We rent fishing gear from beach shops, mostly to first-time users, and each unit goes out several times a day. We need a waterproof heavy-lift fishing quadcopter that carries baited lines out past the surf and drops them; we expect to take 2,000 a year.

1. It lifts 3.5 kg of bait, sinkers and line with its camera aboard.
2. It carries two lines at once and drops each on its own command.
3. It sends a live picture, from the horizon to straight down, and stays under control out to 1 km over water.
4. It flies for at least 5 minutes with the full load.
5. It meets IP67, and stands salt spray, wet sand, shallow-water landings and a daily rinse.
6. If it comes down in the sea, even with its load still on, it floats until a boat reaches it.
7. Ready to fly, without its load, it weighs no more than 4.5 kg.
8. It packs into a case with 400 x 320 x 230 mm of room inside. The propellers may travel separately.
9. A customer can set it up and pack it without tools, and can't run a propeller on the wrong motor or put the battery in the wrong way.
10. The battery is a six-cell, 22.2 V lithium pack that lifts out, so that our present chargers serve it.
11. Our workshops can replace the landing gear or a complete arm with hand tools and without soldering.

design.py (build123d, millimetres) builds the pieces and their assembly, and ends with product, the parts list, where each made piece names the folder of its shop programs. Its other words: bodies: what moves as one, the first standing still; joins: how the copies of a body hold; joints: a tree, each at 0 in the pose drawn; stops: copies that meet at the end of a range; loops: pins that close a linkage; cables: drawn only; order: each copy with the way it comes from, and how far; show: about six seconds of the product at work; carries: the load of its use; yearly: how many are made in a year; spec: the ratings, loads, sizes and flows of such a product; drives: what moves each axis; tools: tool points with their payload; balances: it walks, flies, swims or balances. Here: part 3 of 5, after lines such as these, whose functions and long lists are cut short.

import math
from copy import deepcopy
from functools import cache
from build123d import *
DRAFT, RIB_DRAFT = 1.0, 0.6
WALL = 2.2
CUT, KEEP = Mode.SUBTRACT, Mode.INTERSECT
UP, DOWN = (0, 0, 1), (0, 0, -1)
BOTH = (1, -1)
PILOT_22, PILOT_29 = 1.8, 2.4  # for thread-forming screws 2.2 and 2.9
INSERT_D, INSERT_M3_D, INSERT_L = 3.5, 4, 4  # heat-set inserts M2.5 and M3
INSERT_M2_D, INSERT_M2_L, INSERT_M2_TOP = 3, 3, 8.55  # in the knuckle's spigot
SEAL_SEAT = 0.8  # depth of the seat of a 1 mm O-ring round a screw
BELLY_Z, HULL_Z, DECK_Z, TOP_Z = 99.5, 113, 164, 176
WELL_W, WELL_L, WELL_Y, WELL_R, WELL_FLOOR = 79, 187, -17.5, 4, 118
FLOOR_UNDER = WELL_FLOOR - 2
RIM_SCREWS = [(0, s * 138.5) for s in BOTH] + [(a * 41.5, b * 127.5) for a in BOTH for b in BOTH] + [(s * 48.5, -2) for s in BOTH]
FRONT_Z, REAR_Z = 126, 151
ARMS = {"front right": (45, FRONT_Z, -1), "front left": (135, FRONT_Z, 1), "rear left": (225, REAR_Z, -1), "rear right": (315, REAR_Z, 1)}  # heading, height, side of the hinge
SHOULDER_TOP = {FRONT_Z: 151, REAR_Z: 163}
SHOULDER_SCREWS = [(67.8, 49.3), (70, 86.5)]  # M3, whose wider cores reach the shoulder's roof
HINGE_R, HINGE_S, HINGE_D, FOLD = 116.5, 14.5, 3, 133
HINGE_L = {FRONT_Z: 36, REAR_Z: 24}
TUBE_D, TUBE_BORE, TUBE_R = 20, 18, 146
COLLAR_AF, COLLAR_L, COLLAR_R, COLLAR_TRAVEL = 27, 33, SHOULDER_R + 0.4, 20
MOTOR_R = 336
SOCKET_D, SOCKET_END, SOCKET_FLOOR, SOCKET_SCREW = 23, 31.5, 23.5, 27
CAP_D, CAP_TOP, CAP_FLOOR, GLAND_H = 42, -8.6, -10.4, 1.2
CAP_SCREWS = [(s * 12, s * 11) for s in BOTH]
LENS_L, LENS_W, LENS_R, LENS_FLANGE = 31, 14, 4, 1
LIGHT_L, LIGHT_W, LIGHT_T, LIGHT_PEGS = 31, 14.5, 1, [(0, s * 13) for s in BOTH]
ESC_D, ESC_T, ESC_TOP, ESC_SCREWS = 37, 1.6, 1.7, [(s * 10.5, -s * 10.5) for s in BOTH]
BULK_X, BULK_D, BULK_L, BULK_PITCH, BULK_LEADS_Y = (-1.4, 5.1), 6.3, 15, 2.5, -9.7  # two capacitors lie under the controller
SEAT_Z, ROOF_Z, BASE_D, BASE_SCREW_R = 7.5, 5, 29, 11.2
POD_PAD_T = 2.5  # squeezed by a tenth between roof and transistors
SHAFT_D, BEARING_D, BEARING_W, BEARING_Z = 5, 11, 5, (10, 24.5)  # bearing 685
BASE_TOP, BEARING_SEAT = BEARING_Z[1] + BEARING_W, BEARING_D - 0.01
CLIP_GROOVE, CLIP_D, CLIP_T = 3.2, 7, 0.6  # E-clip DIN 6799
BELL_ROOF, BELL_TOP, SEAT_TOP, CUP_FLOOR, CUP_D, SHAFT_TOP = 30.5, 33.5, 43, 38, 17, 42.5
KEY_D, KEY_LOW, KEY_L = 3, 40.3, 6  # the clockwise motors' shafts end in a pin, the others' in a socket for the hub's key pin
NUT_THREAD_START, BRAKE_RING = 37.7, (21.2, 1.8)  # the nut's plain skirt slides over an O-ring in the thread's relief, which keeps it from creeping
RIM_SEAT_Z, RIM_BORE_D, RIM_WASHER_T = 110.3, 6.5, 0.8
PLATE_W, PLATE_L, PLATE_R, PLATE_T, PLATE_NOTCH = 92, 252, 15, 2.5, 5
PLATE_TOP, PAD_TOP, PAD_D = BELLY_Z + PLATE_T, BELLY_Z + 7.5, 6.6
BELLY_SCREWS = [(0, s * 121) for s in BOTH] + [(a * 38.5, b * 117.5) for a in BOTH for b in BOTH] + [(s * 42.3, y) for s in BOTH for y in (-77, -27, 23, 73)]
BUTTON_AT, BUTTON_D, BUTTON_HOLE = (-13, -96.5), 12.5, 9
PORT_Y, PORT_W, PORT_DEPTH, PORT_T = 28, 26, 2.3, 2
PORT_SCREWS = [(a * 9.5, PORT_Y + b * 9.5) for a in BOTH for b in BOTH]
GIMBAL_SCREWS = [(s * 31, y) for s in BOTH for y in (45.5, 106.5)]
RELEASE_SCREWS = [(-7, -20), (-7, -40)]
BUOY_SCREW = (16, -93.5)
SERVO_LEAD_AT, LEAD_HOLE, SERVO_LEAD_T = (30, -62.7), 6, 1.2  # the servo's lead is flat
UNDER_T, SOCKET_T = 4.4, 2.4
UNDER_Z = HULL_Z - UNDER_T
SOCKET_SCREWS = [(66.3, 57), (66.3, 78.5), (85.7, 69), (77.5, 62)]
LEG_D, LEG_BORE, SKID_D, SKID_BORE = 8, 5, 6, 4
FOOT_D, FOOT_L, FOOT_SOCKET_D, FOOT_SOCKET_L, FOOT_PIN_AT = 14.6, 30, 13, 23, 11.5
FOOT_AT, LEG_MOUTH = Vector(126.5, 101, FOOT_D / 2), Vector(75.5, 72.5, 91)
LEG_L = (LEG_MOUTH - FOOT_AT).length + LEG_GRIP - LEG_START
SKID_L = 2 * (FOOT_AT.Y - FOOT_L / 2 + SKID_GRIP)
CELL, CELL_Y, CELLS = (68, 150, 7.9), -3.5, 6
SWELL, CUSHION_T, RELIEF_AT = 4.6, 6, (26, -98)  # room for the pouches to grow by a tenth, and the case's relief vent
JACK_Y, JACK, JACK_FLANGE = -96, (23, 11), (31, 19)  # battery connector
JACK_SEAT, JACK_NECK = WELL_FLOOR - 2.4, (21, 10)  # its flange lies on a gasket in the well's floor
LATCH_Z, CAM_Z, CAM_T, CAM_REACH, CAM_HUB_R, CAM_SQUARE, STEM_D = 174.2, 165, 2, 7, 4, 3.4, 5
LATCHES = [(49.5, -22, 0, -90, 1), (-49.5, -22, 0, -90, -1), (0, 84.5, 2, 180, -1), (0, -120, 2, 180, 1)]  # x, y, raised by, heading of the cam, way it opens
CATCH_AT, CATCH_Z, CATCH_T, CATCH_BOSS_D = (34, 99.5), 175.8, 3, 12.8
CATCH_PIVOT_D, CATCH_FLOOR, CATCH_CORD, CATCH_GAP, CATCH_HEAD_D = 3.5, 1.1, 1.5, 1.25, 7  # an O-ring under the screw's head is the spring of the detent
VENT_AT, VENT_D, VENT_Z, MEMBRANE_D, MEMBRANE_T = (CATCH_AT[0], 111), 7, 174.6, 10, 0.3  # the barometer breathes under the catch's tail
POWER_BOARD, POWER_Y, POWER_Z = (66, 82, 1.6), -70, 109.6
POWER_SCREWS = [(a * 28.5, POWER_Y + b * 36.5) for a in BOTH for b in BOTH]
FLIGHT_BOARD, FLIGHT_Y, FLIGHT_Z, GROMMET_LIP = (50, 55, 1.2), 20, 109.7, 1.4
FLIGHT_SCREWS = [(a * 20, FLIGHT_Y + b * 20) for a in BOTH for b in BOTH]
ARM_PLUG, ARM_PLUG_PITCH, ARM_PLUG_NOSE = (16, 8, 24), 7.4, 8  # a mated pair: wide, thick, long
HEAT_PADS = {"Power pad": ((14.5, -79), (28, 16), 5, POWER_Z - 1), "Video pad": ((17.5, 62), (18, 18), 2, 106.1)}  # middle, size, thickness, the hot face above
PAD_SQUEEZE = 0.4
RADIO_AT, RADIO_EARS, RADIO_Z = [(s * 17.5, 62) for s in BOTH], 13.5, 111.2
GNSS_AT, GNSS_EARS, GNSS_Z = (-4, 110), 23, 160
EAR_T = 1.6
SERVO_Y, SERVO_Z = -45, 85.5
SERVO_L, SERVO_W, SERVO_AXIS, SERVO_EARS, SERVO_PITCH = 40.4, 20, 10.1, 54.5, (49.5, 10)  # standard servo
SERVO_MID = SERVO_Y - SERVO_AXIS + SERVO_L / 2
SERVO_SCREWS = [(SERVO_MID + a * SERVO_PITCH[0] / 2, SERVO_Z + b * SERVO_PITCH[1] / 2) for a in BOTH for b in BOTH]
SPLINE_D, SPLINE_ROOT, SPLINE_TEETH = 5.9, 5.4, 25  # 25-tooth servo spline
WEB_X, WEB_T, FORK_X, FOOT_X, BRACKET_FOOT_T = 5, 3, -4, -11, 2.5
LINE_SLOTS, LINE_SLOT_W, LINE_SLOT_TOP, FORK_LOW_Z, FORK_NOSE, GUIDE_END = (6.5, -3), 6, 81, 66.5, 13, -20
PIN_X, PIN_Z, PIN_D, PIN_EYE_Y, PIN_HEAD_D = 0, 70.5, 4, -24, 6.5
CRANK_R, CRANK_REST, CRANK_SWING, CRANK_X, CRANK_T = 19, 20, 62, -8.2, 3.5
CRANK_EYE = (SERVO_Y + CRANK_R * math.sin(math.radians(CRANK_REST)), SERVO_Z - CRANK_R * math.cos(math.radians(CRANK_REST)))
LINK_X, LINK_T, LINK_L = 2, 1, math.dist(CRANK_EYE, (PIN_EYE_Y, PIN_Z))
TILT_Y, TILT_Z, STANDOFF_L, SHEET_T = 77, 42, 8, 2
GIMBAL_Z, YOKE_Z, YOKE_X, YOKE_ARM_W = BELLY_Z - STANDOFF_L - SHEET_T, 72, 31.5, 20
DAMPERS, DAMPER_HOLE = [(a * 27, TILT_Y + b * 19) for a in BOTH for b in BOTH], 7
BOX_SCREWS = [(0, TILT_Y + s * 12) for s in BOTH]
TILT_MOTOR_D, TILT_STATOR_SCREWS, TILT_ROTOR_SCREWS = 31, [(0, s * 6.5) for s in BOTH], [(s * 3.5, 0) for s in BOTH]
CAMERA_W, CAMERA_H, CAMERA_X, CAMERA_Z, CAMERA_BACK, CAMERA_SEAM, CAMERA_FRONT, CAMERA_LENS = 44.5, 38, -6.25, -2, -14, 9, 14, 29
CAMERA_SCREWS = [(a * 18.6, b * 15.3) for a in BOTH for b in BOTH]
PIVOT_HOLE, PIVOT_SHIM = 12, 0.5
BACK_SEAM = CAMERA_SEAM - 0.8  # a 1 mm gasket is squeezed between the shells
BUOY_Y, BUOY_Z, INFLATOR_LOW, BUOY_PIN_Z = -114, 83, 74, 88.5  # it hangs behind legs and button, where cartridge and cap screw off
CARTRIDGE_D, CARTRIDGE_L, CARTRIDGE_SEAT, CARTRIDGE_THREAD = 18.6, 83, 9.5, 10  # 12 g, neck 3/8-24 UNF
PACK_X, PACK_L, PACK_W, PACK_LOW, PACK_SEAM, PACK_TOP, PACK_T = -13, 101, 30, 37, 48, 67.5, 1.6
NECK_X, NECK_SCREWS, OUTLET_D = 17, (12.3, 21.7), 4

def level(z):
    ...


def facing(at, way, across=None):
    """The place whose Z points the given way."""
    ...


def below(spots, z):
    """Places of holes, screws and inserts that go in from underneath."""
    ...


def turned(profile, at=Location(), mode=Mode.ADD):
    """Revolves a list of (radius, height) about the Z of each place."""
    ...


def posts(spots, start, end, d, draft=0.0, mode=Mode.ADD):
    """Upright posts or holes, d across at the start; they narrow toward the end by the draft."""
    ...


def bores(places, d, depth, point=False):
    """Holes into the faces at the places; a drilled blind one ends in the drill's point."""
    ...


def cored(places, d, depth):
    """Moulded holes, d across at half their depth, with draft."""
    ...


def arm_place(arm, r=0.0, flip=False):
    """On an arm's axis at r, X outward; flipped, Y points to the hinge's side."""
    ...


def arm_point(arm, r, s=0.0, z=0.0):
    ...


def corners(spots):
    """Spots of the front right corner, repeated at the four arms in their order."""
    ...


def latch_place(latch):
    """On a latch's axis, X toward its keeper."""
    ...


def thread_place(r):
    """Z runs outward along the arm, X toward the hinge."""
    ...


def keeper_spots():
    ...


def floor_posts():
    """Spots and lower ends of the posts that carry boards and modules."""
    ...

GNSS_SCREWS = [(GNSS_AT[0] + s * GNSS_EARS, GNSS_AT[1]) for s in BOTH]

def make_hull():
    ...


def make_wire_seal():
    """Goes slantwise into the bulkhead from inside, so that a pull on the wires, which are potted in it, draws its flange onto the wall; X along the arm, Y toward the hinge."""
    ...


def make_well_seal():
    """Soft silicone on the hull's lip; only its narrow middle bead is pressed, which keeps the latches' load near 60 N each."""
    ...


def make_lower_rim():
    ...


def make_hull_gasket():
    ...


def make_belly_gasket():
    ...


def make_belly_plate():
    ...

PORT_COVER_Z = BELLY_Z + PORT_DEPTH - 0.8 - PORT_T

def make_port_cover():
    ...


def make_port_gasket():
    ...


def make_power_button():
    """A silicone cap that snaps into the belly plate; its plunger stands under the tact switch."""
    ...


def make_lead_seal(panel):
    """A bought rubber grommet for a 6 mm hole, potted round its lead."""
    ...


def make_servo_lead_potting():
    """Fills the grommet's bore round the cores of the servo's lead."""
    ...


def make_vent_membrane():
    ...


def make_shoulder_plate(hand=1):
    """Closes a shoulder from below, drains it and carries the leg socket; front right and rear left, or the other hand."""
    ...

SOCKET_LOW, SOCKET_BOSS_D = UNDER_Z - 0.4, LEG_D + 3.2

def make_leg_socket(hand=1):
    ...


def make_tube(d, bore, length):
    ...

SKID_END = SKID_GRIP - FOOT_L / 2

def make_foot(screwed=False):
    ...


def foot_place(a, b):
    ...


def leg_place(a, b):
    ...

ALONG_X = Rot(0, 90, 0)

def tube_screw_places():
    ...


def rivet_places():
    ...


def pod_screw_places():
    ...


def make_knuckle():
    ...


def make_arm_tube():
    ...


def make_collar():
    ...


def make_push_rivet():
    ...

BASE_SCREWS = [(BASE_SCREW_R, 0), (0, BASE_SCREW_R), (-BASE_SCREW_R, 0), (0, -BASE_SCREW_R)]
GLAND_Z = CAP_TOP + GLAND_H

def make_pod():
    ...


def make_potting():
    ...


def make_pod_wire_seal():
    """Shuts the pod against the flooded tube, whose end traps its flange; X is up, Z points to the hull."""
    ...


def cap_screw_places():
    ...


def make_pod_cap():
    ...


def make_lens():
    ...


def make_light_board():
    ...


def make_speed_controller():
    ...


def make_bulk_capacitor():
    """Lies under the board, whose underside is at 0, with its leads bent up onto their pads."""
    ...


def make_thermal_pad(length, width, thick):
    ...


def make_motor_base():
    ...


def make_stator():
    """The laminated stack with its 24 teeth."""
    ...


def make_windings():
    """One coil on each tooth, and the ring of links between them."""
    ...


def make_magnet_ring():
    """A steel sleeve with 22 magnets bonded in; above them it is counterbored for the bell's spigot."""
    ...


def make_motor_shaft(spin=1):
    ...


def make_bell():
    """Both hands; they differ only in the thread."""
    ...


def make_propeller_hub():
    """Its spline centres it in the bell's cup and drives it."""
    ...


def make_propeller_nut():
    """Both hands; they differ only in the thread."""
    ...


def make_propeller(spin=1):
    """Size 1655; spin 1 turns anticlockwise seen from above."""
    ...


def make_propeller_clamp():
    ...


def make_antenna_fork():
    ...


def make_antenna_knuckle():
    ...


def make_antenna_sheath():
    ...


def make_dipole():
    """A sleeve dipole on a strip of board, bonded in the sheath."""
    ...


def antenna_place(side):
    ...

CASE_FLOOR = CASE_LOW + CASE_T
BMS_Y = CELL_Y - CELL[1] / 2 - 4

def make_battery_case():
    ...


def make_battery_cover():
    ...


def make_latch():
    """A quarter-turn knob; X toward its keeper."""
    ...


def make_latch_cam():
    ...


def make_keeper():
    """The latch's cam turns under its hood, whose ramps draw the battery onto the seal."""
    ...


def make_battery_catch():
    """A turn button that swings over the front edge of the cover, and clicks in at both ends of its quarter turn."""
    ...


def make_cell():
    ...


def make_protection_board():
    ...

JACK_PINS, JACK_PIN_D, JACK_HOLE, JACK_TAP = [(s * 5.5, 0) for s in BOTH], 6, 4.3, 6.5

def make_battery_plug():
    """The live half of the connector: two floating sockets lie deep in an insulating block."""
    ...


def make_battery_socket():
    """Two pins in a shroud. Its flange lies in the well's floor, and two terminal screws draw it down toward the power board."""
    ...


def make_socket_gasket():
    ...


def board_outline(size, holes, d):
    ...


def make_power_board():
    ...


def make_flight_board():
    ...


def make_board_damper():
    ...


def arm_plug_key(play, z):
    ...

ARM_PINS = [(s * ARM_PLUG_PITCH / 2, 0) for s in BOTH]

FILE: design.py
def make_arm_plug():
    """Ends an arm's pair; its contacts snap in once the wires have passed the bulkhead. Z runs from the board toward the arm."""
    wide, thick, long = ARM_PLUG
    with BuildPart() as plug:
        with Locations((0, 0, ARM_PLUG_NOSE)):
            Box(wide, thick, long - ARM_PLUG_NOSE, align=(Align.CENTER, Align.CENTER, Align.MIN))
        extrude(arm_plug_key(0.03, ARM_PLUG_NOSE), ARM_PLUG_NOSE, dir=UP, mode=CUT)
        posts(ARM_PINS, ARM_PLUG_NOSE + 1, 2 * ARM_PLUG_NOSE, 3.5)
    return plug.part


def make_arm_socket():
    with BuildPart() as socket:
        Box(*ARM_PLUG[:2], ARM_PLUG_NOSE, align=(Align.CENTER, Align.CENTER, Align.MIN))
        extrude(arm_plug_key(0, ARM_PLUG_NOSE), ARM_PLUG_NOSE - 0.2, dir=UP)
        posts(ARM_PINS, ARM_PLUG_NOSE, 2 * ARM_PLUG_NOSE, 3.5, mode=CUT)
    return socket.part


def arm_plug_place(arm):
    """The front arms' pairs are taped under the well's floor, the rear arms' stand on its wall. X points to the plus contact, away from the key."""
    sx, lean = math.copysign(1, arm_point(arm, 1).X), math.tan(math.radians(RIB_DRAFT))
    if ARMS[arm][1] == FRONT_Z:
        return facing((sx * 35, -5, FLOOR_UNDER - ARM_PLUG[1] / 2), (0, 1, 0), (-1, 0, 0))
    return facing((sx * (WELL_W / 2 + WALL - 0.5 + 1.5 * lean + ARM_PLUG[1] / 2), -46.2, FLOOR_UNDER + 1.5), (sx * lean, 0, 1), (0, sx, 0))


def make_radio_module():
    """A shielded module on a board with two ears, its can hanging down."""
    with BuildPart() as module:
        extrude(board_outline((2 * RADIO_EARS + 6, 22), [(s * RADIO_EARS, 0) for s in BOTH], 2.4), -EAR_T)
        with Locations((0, 0, -EAR_T)):
            Box(20, 19, 3.5, align=(Align.CENTER, Align.CENTER, Align.MAX))
    return module.part


def make_satellite_module():
    """Receiver and compass, with the ceramic patch facing the sky."""
    with BuildPart() as module:
        extrude(board_outline((2 * GNSS_EARS + 6, 32), [(s * GNSS_EARS, 0) for s in BOTH], 2.4), -EAR_T)
        Box(25, 25, 4, align=(Align.CENTER, Align.CENTER, Align.MIN))
        with Locations((0, 0, -EAR_T)):
            Box(17, 22, 2.6, align=(Align.CENTER, Align.CENTER, Align.MAX))
    return module.part


# ---------------------------------------------------------------- Line release

SERVO_X = WEB_X + WEB_T
BRACKET_LOW, BRACKET_TAIL, BRACKET_FOOT_Y = 71, -62.5, (-44.5, 3)
BRACKET_FOOT_Z = BELLY_Z - BRACKET_FOOT_T
BRACKET_SLOTS = [(-33.5, -26.5), (-13.5, -1.5)]
INSIDE_R = 2.1


def side_plane(x):
    """Y and Z of the aircraft, at that X."""
    return Plane.YZ.offset(x)


def line_slots():
    with BuildSketch() as slots:
        for y in LINE_SLOTS:
            with Locations((y, LINE_SLOT_TOP - 10)):
                SlotCenterToCenter(20, LINE_SLOT_W, rotation=90)
    return slots.sketch


def bracket_outline():
    nose, foot = FORK_NOSE, BRACKET_FOOT_Y[1]
    with BuildSketch() as outline:
        Polygon((BRACKET_TAIL, BELLY_Z), (BRACKET_TAIL, BRACKET_LOW), (GUIDE_END, BRACKET_LOW), (GUIDE_END, FORK_LOW_Z), (nose, FORK_LOW_Z), (nose, 87.5), (foot, 89), (foot, BELLY_Z), align=None)
        pick = lambda y, z: vertices().sort_by_distance((y, z, 0))[0]
        for y, z, r in ((BRACKET_TAIL, BRACKET_LOW, 4), (GUIDE_END, BRACKET_LOW, 2.2), (nose, 87.5, 6), (foot, 89, 3)):
            fillet(pick(y, z), r)
        add(line_slots(), mode=CUT)
    return outline.sketch


def fork_outline():
    """The part of the bracket that stands out from the web: the fork, and the pin's guide."""
    heel = LINE_SLOTS[1] - LINE_SLOT_W / 2 - 2
    with BuildSketch() as outline:
        Polygon((GUIDE_END, FORK_LOW_Z), (FORK_NOSE, FORK_LOW_Z), (FORK_NOSE, 87.5), (heel, 87.5), (heel, 74.5), (GUIDE_END, 74.5), align=None)
        pick = lambda y, z: vertices().sort_by_distance((y, z, 0))[0]
        for y, z, r in ((heel, 87.5, 5), (heel, 74.5, 2.2)):
            fillet(pick(y, z), r)
        add(bracket_outline(), mode=KEEP)
    return outline.sketch


def servo_window():
    with BuildSketch() as window:
        with Locations((SERVO_MID, SERVO_Z)):
            RectangleRounded(SERVO_L + 0.8, SERVO_W + 0.8, INSIDE_R)
    return window.sketch


def make_release_bracket():
    with BuildPart() as bracket:
        extrude(side_plane(WEB_X) * bracket_outline(), WEB_T, dir=(1, 0, 0))
        extrude(side_plane(FORK_X) * fork_outline(), WEB_X - FORK_X, dir=(1, 0, 0))
        with BuildSketch(level(BRACKET_FOOT_Z)):
            with Locations((FOOT_X, BRACKET_FOOT_Y[0])):
                Rectangle(WEB_X - FOOT_X, BRACKET_FOOT_Y[1] - BRACKET_FOOT_Y[0], align=Align.MIN)
            for a, b in BRACKET_SLOTS:
                with Locations((RELEASE_SCREWS[0][0], (a + b) / 2)):
                    SlotCenterToCenter(b - a, 3, rotation=90, mode=CUT)
            with Locations(*RELEASE_SCREWS):
                Circle(1.7, mode=CUT)
        extrude(amount=BRACKET_FOOT_T)
        extrude(side_plane(WEB_X) * servo_window(), WEB_T, dir=(1, 0, 0), mode=CUT)
        bores([facing((SERVO_X, y, z), (1, 0, 0)) for y, z in SERVO_SCREWS], 2.5, WEB_T + 0.5)
        bores([facing((PIN_X, FORK_NOSE, PIN_Z), (0, 1, 0))], PIN_D, FORK_NOSE - GUIDE_END + 1)
    return bracket.part


SERVO_PLACE = facing((SERVO_X, SERVO_Y, SERVO_Z), (-1, 0, 0), (0, 1, 0))
SERVO_TOP, SERVO_COLLAR, SPLINE_END = 10.5, 12, SERVO_X - CRANK_X - 0.2


def make_servo_case():
    """Z is the output's axis; the ears' upper face lies at 0."""
    mid = SERVO_MID - SERVO_Y
    with BuildPart() as case:
        with BuildSketch(level(-29)):
            with Locations((mid, 0)):
                RectangleRounded(SERVO_L, SERVO_W, 1.5)
        extrude(amount=29 + SERVO_TOP)
        with BuildSketch(level(-24), level(-5)):  # seams of floor and lid
            with Locations((mid, 0)):
                Rectangle(SERVO_L + 1, SERVO_W + 1)
                RectangleRounded(SERVO_L - 0.8, SERVO_W - 0.8, 1.1, mode=CUT)
        extrude(amount=0.4, mode=CUT)
        with BuildSketch():
            with Locations((mid, 0)):
                RectangleRounded(SERVO_EARS, SERVO_W - 1, 1.6)
                with GridLocations(*SERVO_PITCH, 2, 2):
                    Circle(1.6, mode=CUT)
        extrude(amount=-2.5)
        add([facing((mid + a * (SERVO_L / 2 - 3), b * (SERVO_W / 2 - 3), -28.2), DOWN) * make_screw("pan", 2, 4) for a in BOTH for b in BOTH])  # heads of the case's screws
        posts([(0, 0)], SERVO_TOP, SERVO_COLLAR, 13)
        posts([(0, 0)], SERVO_COLLAR, SERVO_COLLAR - 4, SPLINE_D + 0.1, mode=CUT)
    return case.part


def spline_points(play=0.0):
    return [((d / 2 + play) * math.cos(a), (d / 2 + play) * math.sin(a)) for k in range(SPLINE_TEETH) for d, a in ((SPLINE_D, 2 * math.pi * k / SPLINE_TEETH), (SPLINE_ROOT, 2 * math.pi * (k + 0.5) / SPLINE_TEETH))]


def make_servo_output():
    with BuildPart() as output:
        posts([(0, 0)], SERVO_COLLAR - 4, SERVO_X - CRANK_X - CRANK_T, SPLINE_D)
        with BuildSketch(level(SERVO_X - CRANK_X - CRANK_T)):
            Polygon(*spline_points(), align=None)
        extrude(amount=CRANK_T - 0.2)
        posts([(0, 0)], SPLINE_END, SPLINE_END - 6.5, 3, mode=CUT)
    return output.part


CRANK_HUB_R, CRANK_TIP_R, CRANK_BOSS_D, CRANK_BOSS_H, CRANK_TAP = 5.5, 3.2, 6, LINK_X - CRANK_X, 6
CRANK_PLACE = facing((CRANK_X, SERVO_Y, SERVO_Z), (1, 0, 0), (0, CRANK_EYE[0] - SERVO_Y, CRANK_EYE[1] - SERVO_Z))


def crank_outline():
    slant = math.degrees(math.acos((CRANK_HUB_R - CRANK_TIP_R) / CRANK_R))
    with BuildSketch() as outline:
        with BuildLine():
            hub = CenterArc((0, 0), CRANK_HUB_R, slant, 360 - 2 * slant)
            tip = CenterArc((CRANK_R, 0), CRANK_TIP_R, -slant, 2 * slant)
            Line(hub @ 1, tip @ 0)
            Line(tip @ 1, hub @ 0)
        make_face()
    return outline.sketch


def make_crank():
    with BuildPart() as crank:
        extrude(crank_outline(), CRANK_T, dir=UP)
        posts([(CRANK_R, 0)], CRANK_T, CRANK_BOSS_H, CRANK_BOSS_D)
        with BuildSketch():
            Polygon(*spline_points(0.01), align=None)
        extrude(amount=CRANK_T, mode=CUT)
        bores([Pos(CRANK_R, 0, CRANK_BOSS_H)], 2, CRANK_TAP, point=True)
    return crank.part


LINK_PLACE = facing((LINK_X + 0.1, *CRANK_EYE), (1, 0, 0), (0, PIN_EYE_Y - CRANK_EYE[0], PIN_Z - CRANK_EYE[1]))
LINK_PIN_D = 3


def link_outline(hole):
    with BuildSketch() as outline:
        with Locations((LINK_L / 2, 0)):
            SlotCenterToCenter(LINK_L, 5.6)
        with Locations((0, 0), (LINK_L, 0)):
            Circle(hole / 2, mode=CUT)
    return outline.sketch


def make_release_link():
    with BuildPart() as link:
        extrude(link_outline(LINK_PIN_D + 0.05), LINK_T)
    return link.part


PIN_L, PIN_HEAD_L = FORK_NOSE - 0.5 - PIN_EYE_Y, 3.5
PIN_PLACE = facing((PIN_X, PIN_EYE_Y, PIN_Z), (0, 1, 0), (1, 0, 0))


PIN_R = PIN_D / 2 - 0.03
PIN_OUTSIDE = [(PIN_R - 0.5, PIN_L), (PIN_R, PIN_L - 0.5), (PIN_R, PIN_HEAD_L), (PIN_HEAD_D / 2, PIN_HEAD_L), (PIN_HEAD_D / 2, -PIN_HEAD_L)]


def make_release_pin():
    with BuildPart() as pin:
        turned([(0, PIN_L)] + PIN_OUTSIDE + [(0, -PIN_HEAD_L)])
        with Locations((LINK_X - PIN_X, 0, 0)):
            Box(5, 10, 2 * PIN_HEAD_L + 2, align=(Align.MIN, Align.CENTER, Align.CENTER), mode=CUT)
        bores([facing((LINK_X - PIN_X, 0, 0), (1, 0, 0))], 2, 6)
    return pin.part


# ---------------------------------------------------------------- Gimbal and camera

def gimbal_outline():
    with BuildSketch() as outline:
        with Locations((0, sum(y for _, y in GIMBAL_SCREWS) / 4)):
            RectangleRounded(70, 69, 4)
        with Locations((0, TILT_Y)):
            RectangleRounded(34, 44, 6, mode=CUT)
        with Locations(*GIMBAL_SCREWS):
            Circle(1.7, mode=CUT)
        with Locations(*DAMPERS):
            Circle(DAMPER_HOLE / 2, mode=CUT)
    return outline.sketch


def make_gimbal_plate():
    with BuildPart() as plate:
        extrude(gimbal_outline(), SHEET_T)
    return plate.part


def make_gimbal_damper():
    low, neck = YOKE_Z - GIMBAL_Z, DAMPER_HOLE / 2
    mid = (low + SHEET_T) / 2
    with BuildPart() as damper:
        with BuildSketch(Plane.XZ):
            with BuildLine():
                Polyline((4.4, -1), (5, -1), (5, 0), (neck, 0), (neck, SHEET_T), (5, SHEET_T), (4.4, SHEET_T + 1.5), (2, SHEET_T + 1.5), (2, -1.5))
                ThreePointArc((2, -1.5), (5.2, mid), (2, low + SHEET_T + 1.5))
                Polyline((2, low + SHEET_T + 1.5), (2, low - 1.5), (4.4, low - 1.5), (5, low), (neck, low), (neck, low + SHEET_T), (5, low + SHEET_T), (5, low + SHEET_T + 1), (4.4, low + SHEET_T + 1))
                ThreePointArc((4.4, low + SHEET_T + 1), (6.6, mid), (4.4, -1))
            make_face()
        revolve(axis=Axis.Z)
    return damper.part


YOKE_BEND_R, YOKE_EYE_R, YOKE_HALF_L, YOKE_EAR_R = 2, 10, 25.5, 6.5
YOKE_FLAT = YOKE_X - YOKE_BEND_R
PIVOT_BEARING, PIVOT_SEAT = (3, 7, 3), 6.99  # bearing 683


def yoke_deck():
    """The yoke's level part, about the tilt axis."""
    with BuildSketch() as deck:
        RectangleRounded(2 * (YOKE_X + SHEET_T), 2 * YOKE_HALF_L, YOKE_EAR_R)
        with Locations(*[(s * (YOKE_FLAT + 2), 0) for s in BOTH]):  # reliefs beside the arms
            Rectangle(10, YOKE_ARM_W + 4, mode=CUT)
        Rectangle(2 * YOKE_FLAT, YOKE_ARM_W)
        with Locations(*[(x, y - TILT_Y) for x, y in DAMPERS]):
            Circle(DAMPER_HOLE / 2, mode=CUT)
        with Locations(*[(x, y - TILT_Y) for x, y in BOX_SCREWS]):
            Circle(1.4, mode=CUT)
    return deck.sketch


def make_yoke():
    bend_z = -YOKE_BEND_R
    eye_z = TILT_Z - YOKE_Z
    with BuildPart() as yoke:
        extrude(yoke_deck(), SHEET_T)
        for s in BOTH:
            with BuildSketch(Plane.XZ):
                with Locations((s * YOKE_FLAT, bend_z)):
                    Circle(YOKE_BEND_R + SHEET_T)
                    Circle(YOKE_BEND_R, mode=CUT)
                    Rectangle(10, 10, align=(Align.MIN if s > 0 else Align.MAX, Align.MIN), mode=KEEP)
            extrude(amount=YOKE_ARM_W / 2, both=True)
            with BuildSketch(side_plane(s * (YOKE_X + SHEET_T / 2))):
                with Locations((0, eye_z)):
                    Rectangle(YOKE_ARM_W, bend_z - eye_z, align=(Align.CENTER, Align.MIN))
                    Circle(YOKE_EYE_R)
                    if s > 0:
                        with Locations(*TILT_STATOR_SCREWS):
                            Circle(1.2, mode=CUT)
                    else:
                        Circle(PIVOT_SEAT / 2, mode=CUT)
            extrude(amount=SHEET_T / 2, both=True)
    return yoke.part


def make_gimbal_controller():
    with BuildPart() as box:
        with BuildSketch():
            RectangleRounded(34, 46, 2.5)
        extrude(amount=12)
        chamfer(box.edges().group_by(Axis.Z)[-1], 1)
        bores([facing((s * 9, 23, 6), (0, 1, 0)) for s in BOTH], 3.2, 1.2)
        posts([(x, y - TILT_Y) for x, y in BOX_SCREWS], 0, 5, 2.5, mode=CUT)
    return box.part


CAMERA_FLAT, CAMERA_DRAFT, CAMERA_PAD_T = 0.2, 1.5, 4  # the pads for motor and pivot stand so far proud once they are milled parallel
CAMERA_RIGHT, CAMERA_LEFT = (CAMERA_X + s * (CAMERA_W / 2 + CAMERA_FLAT) for s in BOTH)
CAMERA_PLACE = Pos(0, TILT_Y, TILT_Z)
ROTOR_T = 7.6


def make_tilt_stator():
    """Z runs along the tilt axis, from the camera's side."""
    r, top = TILT_MOTOR_D / 2, YOKE_X - CAMERA_RIGHT
    with BuildPart() as stator:
        turned([(0, 3.5), (r - 2.5, 3.5), (r - 2.5, ROTOR_T + 0.4), (r, ROTOR_T + 0.4), (r, top - 1.2), (r - 1.2, top), (0, top)])
        posts(TILT_STATOR_SCREWS, top, top - 5, 2, mode=CUT)
    return stator.part


def make_tilt_rotor():
    r = TILT_MOTOR_D / 2
    with BuildPart() as rotor:
        turned([(0, 0), (r - 2.5, 0), (r, 2), (r, ROTOR_T), (r - 2.45, ROTOR_T), (r - 2.45, 3.45), (0, 3.45)])
        posts(TILT_ROTOR_SCREWS, 0, 3.45, 2, mode=CUT)
    return rotor.part


def front_plane(y):
    """Across the camera at that Y, about the lens's axis; its normal points forward."""
    return Plane(origin=(CAMERA_X, y, CAMERA_Z), x_dir=(-1, 0, 0), z_dir=(0, 1, 0))


def camera_plan(y, inset=0.0):
    with BuildSketch(front_plane(y)) as outline:
        RectangleRounded(CAMERA_W - 2 * inset, CAMERA_H - 2 * inset, 4 - inset / 2)
    return outline.sketch


CAMERA_WALL, CAMERA_LEAD_AT, CAMERA_POSTS = 1.8, (0, 9), [(s * 12, 0) for s in BOTH]
CAMERA_BOARD_Y = CAMERA_BACK + CAMERA_WALL + CAMERA_PAD_T - PAD_SQUEEZE


@cache
def camera_back_casting():
    """Of metal: it carries off the sensor's heat."""
    depth, seam, sensor = BACK_SEAM - CAMERA_BACK, Location(front_plane(BACK_SEAM)), Location(front_plane(CAMERA_BOARD_Y))
    with BuildPart() as room:
        extrude(camera_plan(BACK_SEAM, CAMERA_WALL), CAMERA_WALL - depth, taper=CAMERA_DRAFT)
        turned([(0, 0), (2.6, 0), (3.2, -depth), (0, -depth)], [seam * Pos(x, y) for x, y in CAMERA_SCREWS], CUT)
        turned([(0, 0), (2.2, 0), (2.5, -6), (0, -6)], [sensor * Pos(x, y) for x, y in CAMERA_POSTS], CUT)
    with BuildPart() as shell:
        extrude(camera_plan(BACK_SEAM), -depth, taper=CAMERA_DRAFT)
        fillet(shell.edges().group_by(Axis.Y)[0], 1.5)
        with BuildSketch(front_plane(BACK_SEAM)):  # ribs underneath
            with Locations(*[(x, -CAMERA_H / 2) for x in (-14, 0, 14)]):
                RectangleRounded(5.5, 2.8, 0.8)
        extrude(amount=3 - depth, taper=CAMERA_DRAFT)
        with BuildSketch(front_plane(BACK_SEAM)):  # pads for the tilt motor and the pivot
            with Locations((0, -CAMERA_Z)):
                Rectangle(CAMERA_W + 2 * CAMERA_FLAT + 1.5, 18)
        extrude(amount=4 - depth, taper=CAMERA_DRAFT)
        add(room.part, mode=CUT)
        cored([sensor * Pos(*CAMERA_LEAD_AT, CAMERA_BACK + CAMERA_WALL - CAMERA_BOARD_Y)], LEAD_HOLE, CAMERA_WALL + 0.2)
    return shell.part


def camera_pilots():
    """Place and depth of the holes for the thread-forming screws."""
    return [(Location(front_plane(y)) * Pos(*at), depth) for y, spots, depth in ((BACK_SEAM, CAMERA_SCREWS, 7), (CAMERA_BOARD_Y, CAMERA_POSTS, 3.6)) for at in spots]


def camera_side_holes():
    return [(facing((CAMERA_LEFT, 0, 0), (-1, 0, 0)), PIVOT_HOLE)] + [(facing((CAMERA_RIGHT, y, z), (1, 0, 0)), 2.2) for y, z in TILT_ROTOR_SCREWS]


def make_camera_back():
    with BuildPart() as shell:
        add(camera_back_casting())
        with Locations((CAMERA_X, 0, 0)):
            Box(CAMERA_RIGHT - CAMERA_LEFT, 100, 100, mode=KEEP)
        for place, d in camera_side_holes():
            bores([place], d, 3.5)
        for place, depth in camera_pilots():
            bores([place], PILOT_22, depth, point=True)
    return shell.part


def camera_gasket_outline():
    with BuildSketch() as opening:
        RectangleRounded(CAMERA_W - 2 * CAMERA_WALL - 0.4, CAMERA_H - 2 * CAMERA_WALL - 0.4, 3)
        with Locations(*CAMERA_SCREWS):
            Circle(2.8, mode=CUT)
    with BuildSketch() as outline:
        RectangleRounded(CAMERA_W - 0.2, CAMERA_H - 0.2, 3.9)
        add(opening.sketch, mode=CUT)
        with Locations(*CAMERA_SCREWS):
            Circle(1.15, mode=CUT)
    return outline.sketch


def make_camera_gasket():
    with BuildPart() as gasket:
        extrude(camera_gasket_outline(), 1)
    return gasket.part


GLASS_D, GLASS_T = 18, 1.5


def make_camera_front():
    seam, face, tip = Location(front_plane(CAMERA_SEAM)), CAMERA_FRONT - CAMERA_SEAM, CAMERA_LENS - CAMERA_SEAM
    with BuildPart() as room:
        extrude(camera_plan(CAMERA_SEAM, CAMERA_WALL), face - CAMERA_WALL, taper=DRAFT)
        turned([(0, 0), (3, 0), (3.1, face), (0, face)], [seam * Pos(x, y) for x, y in CAMERA_SCREWS], CUT)
    with BuildPart() as shell:
        extrude(camera_plan(CAMERA_SEAM), face, taper=DRAFT)
        chamfer(shell.edges().group_by(Axis.Y)[-1], 0.8)
        turned([(0, face), (13.6, face), (13.4, face + 5), (11.2, face + 6.5), (11, tip - 0.6), (10.4, tip), (0, tip)], seam)
        add(room.part, mode=CUT)
        turned([(0, 0), (11.7, 0), (11.5, face + 3.8), (9.3, face + 5.3), (9.1, tip - 4.2), (7.6, tip - 4.2), (7.6, tip - 2.5), (GLASS_D / 2 + 0.1, tip - 2.5), (GLASS_D / 2 + 0.2, tip), (0, tip)], seam, CUT)
        cored([seam * Pos(x, y, face) for x, y in CAMERA_SCREWS], 4.4, 2)
        cored([seam * Pos(x, y, face) for x, y in CAMERA_SCREWS], 2.4, face + 1)
    return shell.part


def make_camera_glass():
    with BuildPart() as glass:
        posts([(0, 0)], 0, GLASS_T, GLASS_D)
    return glass.part


def make_camera_module():
    """Sensor board with its lens."""
    with BuildPart() as module:
        extrude(board_outline((30, 22), CAMERA_POSTS, 2.4), EAR_T)
        with Locations((0, 0, EAR_T)):
            Box(17, 17, 8, align=(Align.CENTER, Align.CENTER, Align.MIN))
        turned([(0, EAR_T + 8), (6, EAR_T + 8), (6, 23.5), (7.3, 24.5), (7.3, 32.5), (0, 32.5)])
    return module.part


PIVOT_CAP_D, PIVOT_CAP_T = 15, 2


PIVOT_NOSE, PIVOT_SPIGOT_D, PIVOT_SPIGOT_L, PIVOT_TAP = YOKE_X + CAMERA_LEFT, PIVOT_HOLE - 0.1, 5, 6.4
PIVOT_OUTSIDE = [(2.1, PIVOT_NOSE), (2.1, PIVOT_CAP_T), (PIVOT_CAP_D / 2, PIVOT_CAP_T), (PIVOT_CAP_D / 2, 0)]


def make_pivot_cap():
    """Closes the camera's left side; the bearing's inner ring is screwed onto its nose."""
    with BuildPart() as cap:
        turned([(0, PIVOT_NOSE)] + PIVOT_OUTSIDE + [(PIVOT_SPIGOT_D / 2, 0), (PIVOT_SPIGOT_D / 2, -PIVOT_SPIGOT_L), (0, -PIVOT_SPIGOT_L)])
        bores([Pos(0, 0, PIVOT_NOSE)], 3, PIVOT_TAP, point=True)
    return cap.part


# ---------------------------------------------------------------- Buoy

BUOY_PLACE = Pos(0, BUOY_Y, BUOY_Z)
TONGUE_W, TONGUE_TAIL, TONGUE_LOW, BUOY_SHEET, BUOY_BEND_R = 7.5, 6, BUOY_PIN_Z - 4, 2.5, 2.5
INFLATOR_TOP, INFLATOR_W, BUOY_REACH = 94, 22, BUOY_SCREW[1] - BUOY_Y


def make_buoy_bracket():
    """On its screw, Y toward the tail; its upper face lies on the belly."""
    leg, tail, low = BUOY_REACH, -TONGUE_TAIL, TONGUE_LOW - BELLY_Z
    with BuildPart() as bracket:
        with BuildSketch(side_plane(0)):
            Polygon((tail, 0), (tail, -BUOY_SHEET), (leg, -BUOY_SHEET), (leg, low), (leg + BUOY_SHEET, low), (leg + BUOY_SHEET, 0), align=None)
            fillet(vertices().sort_by_distance((leg, -BUOY_SHEET, 0))[0], BUOY_BEND_R)
            fillet(vertices().sort_by_distance((leg + BUOY_SHEET, 0, 0))[0], BUOY_BEND_R + BUOY_SHEET)
        extrude(amount=TONGUE_W / 2, both=True)
        posts([(0, 0)], 0, -BUOY_SHEET, 3.4, mode=CUT)
        bores([facing((0, leg, BUOY_PIN_Z - BELLY_Z), (0, -1, 0))], 2.5, BUOY_SHEET + 1)
    return bracket.part


def make_inflator():
    """The water-triggered head that pierces the cartridge; X is its axis."""
    tongue = (BUOY_SCREW[0], -BUOY_SHEET / 2)
    with BuildPart() as inflator:
        turned([(5.8, -7), (5.8, 2), (14.3, 2), (15, 2.7), (15, 6), (14.5, 6.5), (8, 6.5), (8, 26), (14.5, 26), (15, 26.5), (15, 31), (12, 31), (12, 39), (9, 39), (9, 30), (0, 30), (0, -7)], ALONG_X)
        with BuildSketch(side_plane(6.5)):
            with Locations((0, (INFLATOR_TOP + INFLATOR_LOW) / 2 - BUOY_Z)):
                RectangleRounded(INFLATOR_W, INFLATOR_TOP - INFLATOR_LOW, 2)
        extrude(amount=19.5)
        turned([(0, -7), (4.76, -7), (4.76, CARTRIDGE_SEAT), (0, CARTRIDGE_SEAT)], ALONG_X, CUT)
        with Locations((*tongue, TONGUE_LOW - BUOY_Z)):
            Box(TONGUE_W + 0.2, BUOY_SHEET + 0.1, 12, align=(Align.CENTER, Align.CENTER, Align.MIN), mode=CUT)
        rear = facing((tongue[0], -INFLATOR_W / 2, BUOY_PIN_Z - BUOY_Z), (0, -1, 0))
        bores([rear], 6, 3.5)
        bores([rear], 2.7, 13)
        under = [facing((x, 0, INFLATOR_LOW - BUOY_Z), DOWN) for x in (*NECK_SCREWS, NECK_X)]
        bores(under[:2], 2.5, 6)
        bores(under[2:], OUTLET_D, 6)  # gas outlet, M4
        bores([facing((29, -15, 0), (0, -1, 0))], 3, 1.2)  # window of the indicator
    return inflator.part


def make_inflator_cap():
    """Holds the firing spring and the soluble bobbin."""
    with BuildPart() as cap:
        turned([(12, 31), (14.6, 31), (13.2, 66), (12.2, 67), (0, 67), (0, 65), (11.5, 65), (12, 39)], ALONG_X)
        turned([(0, 31), (4, 31), (4, 40), (8, 40), (8, 65), (0, 65)], ALONG_X)
        bores([facing((67, 0, 0), (1, 0, 0)) * Rot(0, 0, a) * Pos(9.8, 0) for a in range(0, 360, 60)], 2.5, 3)  # water inlets
    return cap.part


def make_gas_cartridge():
    r, end = CARTRIDGE_D / 2, CARTRIDGE_SEAT - CARTRIDGE_L
    with BuildPart() as cartridge:
        with BuildSketch():
            with BuildLine():
                Polyline((end, 0), (CARTRIDGE_SEAT, 0), (CARTRIDGE_SEAT, 4.76), (-7.2, 4.76))
                RadiusArc((-7.2, 4.76), (-15.2, r), -r)
                Line((-15.2, r), (end + r, r))
                RadiusArc((end + r, r), (end, 0), -r)
            make_face()
        revolve(axis=Axis.X)
    return cartridge.part


def pack_body(inset, upper):
    """One half of the pack about the buoy's axis, with draft from the seam."""
    high = (PACK_TOP if upper else PACK_LOW) - PACK_SEAM
    high -= math.copysign(inset, high)
    with BuildPart() as half:
        with BuildSketch(level(PACK_SEAM)):
            with Locations((PACK_X, 0)):
                Rectangle(PACK_L - 2 * inset, PACK_W - 2 * inset)
        extrude(amount=high, taper=DRAFT)
        fillet(half.edges().filter_by(Axis.X).group_by(Axis.Z)[-1 if upper else 0], (13 if upper else 10) - inset)
        fillet([e for e in half.edges() if abs(e.center().X - PACK_X) > PACK_L / 2 - 3 and abs(e.center().Z - PACK_SEAM) > 0.1], max(2 - inset, 0.5))
    return half.part


def make_buoy_pack():
    with BuildPart() as pack:
        add(pack_body(0, True))
        with BuildSketch(level(INFLATOR_LOW)):
            with Locations((NECK_X - 0.5, 0)):
                RectangleRounded(18, 16, 1.5)
        extrude(amount=PACK_TOP - 4 - INFLATOR_LOW, taper=-DRAFT)
        add(pack_body(PACK_T, True), mode=CUT)
        with BuildSketch(level(INFLATOR_LOW - 2)):
            with Locations((NECK_X - 0.25, 0)):
                RectangleRounded(14.8, 12.6, 1)
        extrude(amount=PACK_TOP - 6 - INFLATOR_LOW, taper=-DRAFT, mode=CUT)
        posts([(x, 0) for x in NECK_SCREWS], INFLATOR_LOW, INFLATOR_LOW - 2, 2.8, mode=CUT)
        posts([(NECK_X, 0)], INFLATOR_LOW, INFLATOR_LOW - 2, OUTLET_D + 0.3, mode=CUT)
    return pack.part


def make_buoy_lid():
    """Located by its lip and held by two dabs of hot melt, which the swelling bladder tears."""
    with BuildPart() as lid:
        add(pack_body(0, False))
        with BuildSketch(level(PACK_SEAM - 1.5)):
            with Locations((PACK_X, 0)):
                RectangleRounded(PACK_L - 2 * PACK_T - 0.3, PACK_W - 2 * PACK_T - 0.3, 0.6)
        extrude(amount=4)
        add(pack_body(PACK_T + 1.25, False), mode=CUT)
        with BuildSketch(level(PACK_SEAM)):
            with Locations((PACK_X, 0)):
                RectangleRounded(PACK_L - 2 * PACK_T - 2.5, PACK_W - 2 * PACK_T - 2.5, 0.5)
        extrude(amount=3, mode=CUT)
    return lid.part


def make_bladder():
    """Rolled up, with its stem screwed into the inflator's outlet."""
    with BuildPart() as bladder:
        with Locations((PACK_X, 0, 52.5)):
            Cylinder(11.4, PACK_L - 9, rotation=(0, 90, 0))
        fillet(bladder.edges().filter_by(GeomType.CIRCLE), 4)
        posts([(NECK_X, 0)], 60, INFLATOR_LOW + 5, OUTLET_D)
        posts([(NECK_X, 0)], 56, INFLATOR_LOW + 5, 2, mode=CUT)
    return bladder.part


# ---------------------------------------------------------------- Standard parts

@cache
def make_screw(head, d, length):
    """The bearing face lies at 0, or the top of a countersunk head; the shank points to -Z."""
    r = d / 2
    wide, high, key = {("countersunk", 2): (4.48, 0, 1.3), ("countersunk", 2.5): (5.6, 0, 1.5), ("countersunk", 3): (6.72, 0, 2), ("button", 2.5): (4.7, 1.4, 1.5), ("button", 3): (5.7, 1.65, 2),
                       ("cap", 2.5): (4.5, 2.5, 2), ("cap", 3): (5.5, 3, 2.5), ("pan", 2): (4, 1.6, 0), ("tapping", 2.2): (4.2, 1.83, 0), ("tapping", 2.9): (5.5, 2.41, 0),
                       ("button", 4): (7.6, 2.2, 2.5), ("flanged", 3): (6.9, 1.65, 2), ("wafer", 2.2): (6, 0.8, 0)}[head, d]
    tip = [(0, -length), (0.2 * r, -length), (r, 0.8 * d - length)] if head in ("tapping", "wafer") else [(0, -length), (0.8 * r, -length), (r, 0.12 * d - length)]
    crown = {"countersunk": [(r, r - wide / 2), (wide / 2, 0)], "cap": [(r, 0), (wide / 2, 0), (wide / 2, 0.9 * high), (0.46 * wide, high)],
             "flanged": [(r, 0), (wide / 2, 0), (wide / 2, 0.4 * high), (0.38 * wide, 0.4 * high), (0.2 * wide, high)],
             "button": [(r, 0), (wide / 2, 0), (wide / 2, 0.15 * high), (0.44 * wide, 0.5 * high), (0.22 * wide, high)]}.get(head, [(r, 0), (wide / 2, 0), (wide / 2, 0.45 * high), (0.31 * wide, high)])
    with BuildPart() as screw:
        turned(tip + crown + [(0, high)])
        with BuildSketch(level(high)):
            if key:
                RegularPolygon(key / 2, 6, major_radius=False)
            else:
                Rectangle(d, 0.22 * d)
                Rectangle(0.22 * d, d)
        extrude(amount=-0.38 * d, mode=CUT)
    return screw.part


@cache
def make_ring(bore, outside, low, high):
    """An insert, washer, spacer or bearing ring."""
    with BuildPart() as ring:
        turned([(bore / 2, low), (outside / 2, low), (outside / 2, high), (bore / 2, high)])
    return ring.part


def make_dowel(d, length):
    with BuildPart() as dowel:
        turned([(0, 0), (0.4 * d, 0), (d / 2, 0.1 * d), (d / 2, length - 0.1 * d), (0.4 * d, length), (0, length)])
    return dowel.part


def make_o_ring(bore, cord):
    with BuildPart() as ring:
        Torus((bore + cord) / 2, cord / 2)
    return ring.part


def make_shoulder_screw(d, length, shoulder_d, shoulder_l, head_d):
    """Slotted; the shoulder's end lies at 0."""
    top = shoulder_l + 1.2
    with BuildPart() as screw:
        turned([(0, -length), (0.4 * d, -length), (d / 2, 0.1 * d - length), (d / 2, 0), (shoulder_d / 2, 0), (shoulder_d / 2, shoulder_l), (head_d / 2, shoulder_l), (head_d / 2, top), (0, top)])
        with Locations((0, 0, top)):
            Box(head_d + 1, 0.6, 1.2, mode=CUT)
    return screw.part


def make_e_clip():
    with BuildPart() as clip:
        with BuildSketch():
            Circle(CLIP_D / 2)
            Circle(CLIP_GROOVE / 2, mode=CUT)
            Rectangle(CLIP_D, 2.7, align=(Align.MIN, Align.CENTER), mode=CUT)
        extrude(amount=CLIP_T)
    return clip.part


# ---------------------------------------------------------------- Assembly

SPIN = {"front right": 1, "front left": -1, "rear left": 1, "rear right": -1}
QUARTERS = [(1, 1), (-1, 1), (-1, -1), (1, -1)]
MOTORS = [arm_place(arm, MOTOR_R) for arm in ARMS]
ROTORS = [motor * Rot(0, 0, 90) for motor in MOTORS]
HINGES = [arm_place(arm, flip=True) for arm in ARMS]
HALF_TURN, OVER = Rot(0, 0, 180), Rot(0, 180, 0)


if __name__ == "__main__":
    insert, insert_m3 = make_ring(2.5, INSERT_D, -INSERT_L, 0), make_ring(3, INSERT_M3_D, -INSERT_L, 0)
    m25x6, tap_65 = make_screw("countersunk", 2.5, 6), make_screw("tapping", 2.2, 6.5)
    m3x6, m2x4, washer = make_screw("button", 3, 6), make_screw("pan", 2, 4), make_ring(3.2, 7, 0, 0.5)
    shoulder_plate, shoulder_plate_mirrored = make_shoulder_plate(), make_shoulder_plate(-1)
    leg_socket, leg_socket_mirrored = make_leg_socket(), make_leg_socket(-1)

    leg, skid, foot, screw_foot = make_tube(LEG_D, LEG_BORE, LEG_L), make_tube(SKID_D, SKID_BORE, SKID_L), make_foot(), make_foot(screwed=True)
    knuckle, arm_tube, collar, rivet, wire_seal = make_knuckle(), make_arm_tube(), make_collar(), make_push_rivet(), make_wire_seal()
    pod, pod_wire_seal, pod_cap, lens, light_board, controller = make_pod(), make_pod_wire_seal(), make_pod_cap(), make_lens(), make_light_board(), make_speed_controller()
    motor_base, stator, windings, magnet_ring, shafts, bell = make_motor_base(), make_stator(), make_windings(), make_magnet_ring(), {spin: make_motor_shaft(spin) for spin in BOTH}, make_bell()
    hub, nut, clamp, propellers = make_propeller_hub(), make_propeller_nut(), make_propeller_clamp(), {spin: make_propeller(spin) for spin in BOTH}
    fork, antenna_knuckle, sheath, dipole = make_antenna_fork(), make_antenna_knuckle(), make_antenna_sheath(), make_dipole()
    latch, cam, keeper, cell, radio = make_latch(), make_latch_cam(), make_keeper(), make_cell(), make_radio_module()
    pod_ring, screw_ring, brake_ring, pod_pad, potting = make_o_ring(38.5, 1.5), make_o_ring(3, 1), make_o_ring(*BRAKE_RING), make_thermal_pad(15, 15, POD_PAD_T), make_potting()
    membrane, capacitor, arm_plug, arm_socket, key_pin = make_vent_membrane(), make_bulk_capacitor(), make_arm_plug(), make_arm_socket(), make_dowel(KEY_D, KEY_L)
    heat_pads = [Pos(*at, face - thick + PAD_SQUEEZE) * make_thermal_pad(*size, thick) for at, size, thick, face in HEAT_PADS.values()]
    board_damper, gimbal_damper, link_screw, lead_seal = make_board_damper(), make_gimbal_damper(), make_shoulder_screw(2, 3.5, LINK_PIN_D, LINK_T + 0.2, 4.6), make_lead_seal(PORT_T)
    cap_ring, clip, insert_m2 = make_o_ring(2, 1), make_e_clip(), make_ring(2, INSERT_M2_D, -INSERT_M2_L, 0)
    front_pin, rear_pin = make_dowel(HINGE_D, HINGE_L[FRONT_Z]), make_dowel(HINGE_D, HINGE_L[REAR_Z])
    hinge_pins = [Pos(arm_point(arm, HINGE_R, HINGE_S, SHOULDER_TOP[z] - z - HINGE_L[z])) for arm, (_, z, _) in ARMS.items()]
    antennas, latches = [antenna_place(s) for s in BOTH], [latch_place(latch) for latch in LATCHES]
    tilt_right, tilt_left = CAMERA_PLACE * facing((CAMERA_RIGHT, 0, 0), (1, 0, 0), (0, 1, 0)), CAMERA_PLACE * facing((CAMERA_LEFT, 0, 0), (-1, 0, 0))
    pivot = CAMERA_PLACE * facing((-YOKE_X, 0, 0), (-1, 0, 0))
    sensor, bezel = CAMERA_PLACE * Location(front_plane(CAMERA_BOARD_Y)), CAMERA_PLACE * Location(front_plane(CAMERA_FRONT))

    assembly = Compound(children=[
        Location() * make_hull(),  # Hull-1
        Location() * make_lower_rim(),  # Lower rim-1
        Location() * make_hull_gasket(),  # Hull gasket-1
        *[place * insert for place in below(RIM_SCREWS, HULL_Z)],  # Hull insert
        *[place * make_ring(2.5, 6, 0, RIM_WASHER_T) for place in below(RIM_SCREWS, RIM_SEAT_Z)],  # Sealing washer
        *[place * make_screw("cap", 2.5, 8) for place in below(RIM_SCREWS, RIM_SEAT_Z - RIM_WASHER_T)],  # Rim screw
        Location() * make_belly_plate(),  # Belly plate-1
        Location() * make_belly_gasket(),  # Belly gasket-1
        *[place * insert for place in below(BELLY_SCREWS, PLATE_TOP)],  # Rim insert
        *[place * m25x6 for place in below(BELLY_SCREWS, BELLY_Z)],  # Belly screw
        Pos(*BUTTON_AT, BELLY_Z) * make_power_button(),  # Power button-1
        heat_pads[0],  # Power pad-1
        heat_pads[1],  # Video pad-1
        Pos(*VENT_AT, VENT_Z) * membrane,  # Vent membrane-1
        Pos(*RELIEF_AT, CASE_FLOOR) * membrane,  # Vent membrane-2
        Pos(*SERVO_LEAD_AT, BELLY_Z) * make_lead_seal(PLATE_T),  # Servo lead seal-1
        Pos(*SERVO_LEAD_AT, BELLY_Z) * make_servo_lead_potting(),  # Servo lead potting-1
        Pos(0, PORT_Y, PORT_COVER_Z) * make_port_cover(),  # Port cover-1
        Pos(0, PORT_Y, BELLY_Z + PORT_DEPTH - 1) * make_port_gasket(),  # Port gasket-1
        Pos(0, PORT_Y, PORT_COVER_Z) * lead_seal,  # Lead seal-1
        *[place * make_screw("countersunk", 2, 5) for place in below(PORT_SCREWS, PORT_COVER_Z)],  # Port screw
        Pos(0, POWER_Y, POWER_Z + POWER_BOARD[2]) * OVER * make_power_board(),  # Power board-1
        Pos(0, JACK_Y, 0) * make_battery_socket(),  # Battery socket-1
        Pos(0, JACK_Y, JACK_SEAT) * make_socket_gasket(),  # Socket gasket-1
        *[place * make_screw("button", 4, 6) for place in below([(x, JACK_Y) for x, _ in JACK_PINS], POWER_Z)],  # Terminal screw
        *[arm_plug_place(arm) * arm_plug for arm in ARMS],  # Arm plug
        *[arm_plug_place(arm) * arm_socket for arm in ARMS],  # Arm socket
        *[place * tap_65 for place in below(POWER_SCREWS, POWER_Z)],  # Power board screw
        Pos(0, FLIGHT_Y, FLIGHT_Z + FLIGHT_BOARD[2]) * OVER * make_flight_board(),  # Flight board-1
        *[Pos(x, y, FLIGHT_Z) * board_damper for x, y in FLIGHT_SCREWS],  # Board damper
        *[place * make_screw("tapping", 2.2, 8) for place in below(FLIGHT_SCREWS, FLIGHT_Z - GROMMET_LIP)],  # Flight board screw
        Pos(*RADIO_AT[0], RADIO_Z) * radio,  # Video transmitter-1
        Pos(*RADIO_AT[1], RADIO_Z) * radio,  # Radio receiver-1
        Pos(*GNSS_AT, GNSS_Z) * make_satellite_module(),  # Satellite receiver-1
        *[place * tap_65 for place in below(floor_posts()[2][0], RADIO_Z - EAR_T) + below(GNSS_SCREWS, GNSS_Z - EAR_T)],  # Module screw
        Location() * make_well_seal(),  # Well seal-1
        *[place * keeper for place in latches],  # Keeper
        *[Pos(0, 0, 2) * Pos(spot) * tap_65 for spot in keeper_spots()],  # Keeper screw
        Pos(*CATCH_AT, CATCH_Z) * make_battery_catch(),  # Battery catch-1
        Pos(*CATCH_AT, CATCH_Z) * insert,  # Catch insert-1
        Pos(*CATCH_AT, CATCH_Z + CATCH_FLOOR + CATCH_GAP / 2) * make_o_ring(CATCH_PIVOT_D, CATCH_CORD),  # Catch brake ring-1
        Pos(*CATCH_AT, CATCH_Z) * make_shoulder_screw(2.5, 4, CATCH_PIVOT_D, CATCH_FLOOR + CATCH_GAP, CATCH_HEAD_D),  # Catch screw-1
        Location() * make_battery_case(),  # Battery case-1
        Location() * make_battery_cover(),  # Battery cover-1
        *[Pos(0, CELL_Y, CASE_FLOOR + k * CELL[2]) * cell for k in range(CELLS)],  # Cell
        Pos(0, CELL_Y, CASE_FLOOR + CELLS * CELL[2]) * make_thermal_pad(60, 140, CUSHION_T),  # Cell cushion-1
        Pos(0, BMS_Y, CASE_FLOOR) * make_protection_board(),  # Protection board-1
        Pos(0, JACK_Y, 0) * make_battery_plug(),  # Battery plug-1
        *[place * latch for place in latches],  # Latch
        *[place * Pos(0, 0, CAM_Z) * cam for place in latches],  # Latch cam
        *[place * facing((0, 0, CAM_Z), DOWN) * make_screw("wafer", 2.2, 8) for place in latches],  # Latch screw
        *[turn * shoulder_plate for turn in (Location(), HALF_TURN)],  # Shoulder plate
        *[turn * shoulder_plate_mirrored for turn in (Location(), HALF_TURN)],  # Mirrored shoulder plate
        *[place * insert_m3 for place in below(corners(SHOULDER_SCREWS), HULL_Z)],  # Shoulder insert
        *[place * make_screw("countersunk", 3, 8) for place in below(corners(SHOULDER_SCREWS), UNDER_Z)],  # Shoulder screw
        *[turn * leg_socket for turn in (Location(), HALF_TURN)],  # Leg socket
        *[turn * leg_socket_mirrored for turn in (Location(), HALF_TURN)],  # Mirrored leg socket
        *[place * insert for place in below(corners(SOCKET_SCREWS), UNDER_Z + SOCKET_T - 0.4)],  # Socket insert
        *[place * m25x6 for place in below(corners(SOCKET_SCREWS), SOCKET_LOW)],  # Socket screw
        *[leg_place(a, b) * leg for a, b in QUARTERS],  # Leg
        *[facing((s * FOOT_AT.X, -SKID_L / 2, FOOT_AT.Z), (0, 1, 0)) * skid for s in BOTH],  # Skid
        *[foot_place(s, -s) * foot for s in BOTH],  # Foot
        *[foot_place(s, s) * screw_foot for s in BOTH],  # Screwed foot
        *[foot_place(s, s) * facing((SKID_END, 0, 0), (1, 0, 0)) * insert_m3 for s in BOTH],  # Skid insert
        *[foot_place(s, s) * facing((FOOT_L / 2, 0, 0), (1, 0, 0)) * make_screw("countersunk", 3, 10) for s in BOTH],  # Skid screw
        *[place * wire_seal for place in HINGES],  # Wire seal
        *[place * knuckle for place in HINGES],  # Knuckle
        *[place * front_pin for place in hinge_pins[:2]],  # Front hinge pin
        *[place * rear_pin for place in hinge_pins[2:]],  # Rear hinge pin
        *[arm_place(arm) * arm_tube for arm in ARMS],  # Arm tube
        *[place * thread_place(COLLAR_R) * collar for place in HINGES],  # Collar
        *[arm_place(arm) * place * Pos(0, 0, INSERT_M2_TOP - TUBE_D / 2) * insert_m2 for arm in ARMS for place in tube_screw_places()],  # Knuckle insert
        *[arm_place(arm) * place * m2x4 for arm in ARMS for place in tube_screw_places()],  # Tube screw
        *[arm_place(arm) * place * rivet for arm in ARMS for place in rivet_places()],  # Tube rivet
        *[motor * pod for motor in MOTORS],  # Pod
        *[motor * facing((-SOCKET_FLOOR, 0, 0), (-1, 0, 0), UP) * pod_wire_seal for motor in MOTORS],  # Pod wire seal
        *[motor * potting for motor in MOTORS],  # Lead potting
        *[motor * place * m2x4 for motor in MOTORS for place in pod_screw_places()],  # Pod screw
        *[motor * Pos(0, 0, ROOF_Z - POD_PAD_T) * pod_pad for motor in MOTORS],  # Thermal pad
        *[motor * Pos(0, 0, ESC_TOP - ESC_T) * controller for motor in MOTORS],  # Speed controller
        *[motor * Pos(x, 0, ESC_TOP - ESC_T) * capacitor for motor in MOTORS for x in BULK_X],  # Bulk capacitor
        *[motor * place * m2x4 for motor in MOTORS for place in below(ESC_SCREWS, ESC_TOP - ESC_T)],  # Controller screw
        *[motor * Pos(0, 0, CAP_TOP + GLAND_H / 2) * pod_ring for motor in MOTORS],  # Pod seal
        *[motor * pod_cap for motor in MOTORS],  # Pod cap
        *[motor * lens for motor in MOTORS],  # Lens
        *[motor * Pos(0, 0, CAP_TOP + LENS_FLANGE + LIGHT_T) * OVER * light_board for motor in MOTORS],  # Light board
        *[motor * place * make_screw("countersunk", 2, 10) for motor in MOTORS for place in cap_screw_places()],  # Cap screw
        *[motor * Pos(x, y, GLAND_Z - 0.3) * cap_ring for motor in MOTORS for x, y in CAP_SCREWS],  # Cap screw seal
        *[motor * Pos(x, y, ROOF_Z + SEAL_SEAT / 2) * screw_ring for motor in MOTORS for x, y in BASE_SCREWS],  # Motor screw seal
        *[motor * motor_base for motor in MOTORS],  # Motor base
        *[motor * place * make_screw("flanged", 3, 6) for motor in MOTORS for place in below(BASE_SCREWS, ROOF_Z)],  # Motor screw
        *[motor * stator for motor in MOTORS],  # Stator
        *[motor * windings for motor in MOTORS],  # Windings
        *[motor * Pos(0, 0, z) * make_ring(7.1, BEARING_D, 0, BEARING_W) for motor in MOTORS for z in BEARING_Z],  # Bearing outer ring
        *[motor * Pos(0, 0, z) * make_ring(SHAFT_D, 6.9, 0, BEARING_W) for motor in MOTORS for z in BEARING_Z],  # Bearing inner ring
        *[rotor * make_ring(SHAFT_D + 0.1, 6.8, BEARING_Z[0] + BEARING_W, BEARING_Z[1]) for rotor in ROTORS],  # Bearing spacer
        *[rotor * shafts[1] for rotor in ROTORS[::2]],  # Anticlockwise shaft
        *[rotor * shafts[-1] for rotor in ROTORS[1::2]],  # Clockwise shaft
        *[rotor * Pos(0, 0, CUP_FLOOR) * clip for rotor in ROTORS],  # Shaft clip
        *[rotor * Pos(0, 0, BEARING_Z[0] - 0.5) * washer for rotor in ROTORS],  # Shaft washer
        *[rotor * facing((0, 0, BEARING_Z[0] - 0.5), DOWN) * m3x6 for rotor in ROTORS],  # Shaft screw
        *[rotor * make_ring(SHAFT_D + 0.1, 6.8, BASE_TOP, BELL_ROOF) for rotor in ROTORS],  # Bell shim
        *[rotor * magnet_ring for rotor in ROTORS],  # Magnet ring
        *[rotor * bell for rotor in ROTORS[::2]],  # Anticlockwise bell
        *[rotor * bell for rotor in ROTORS[1::2]],  # Clockwise bell
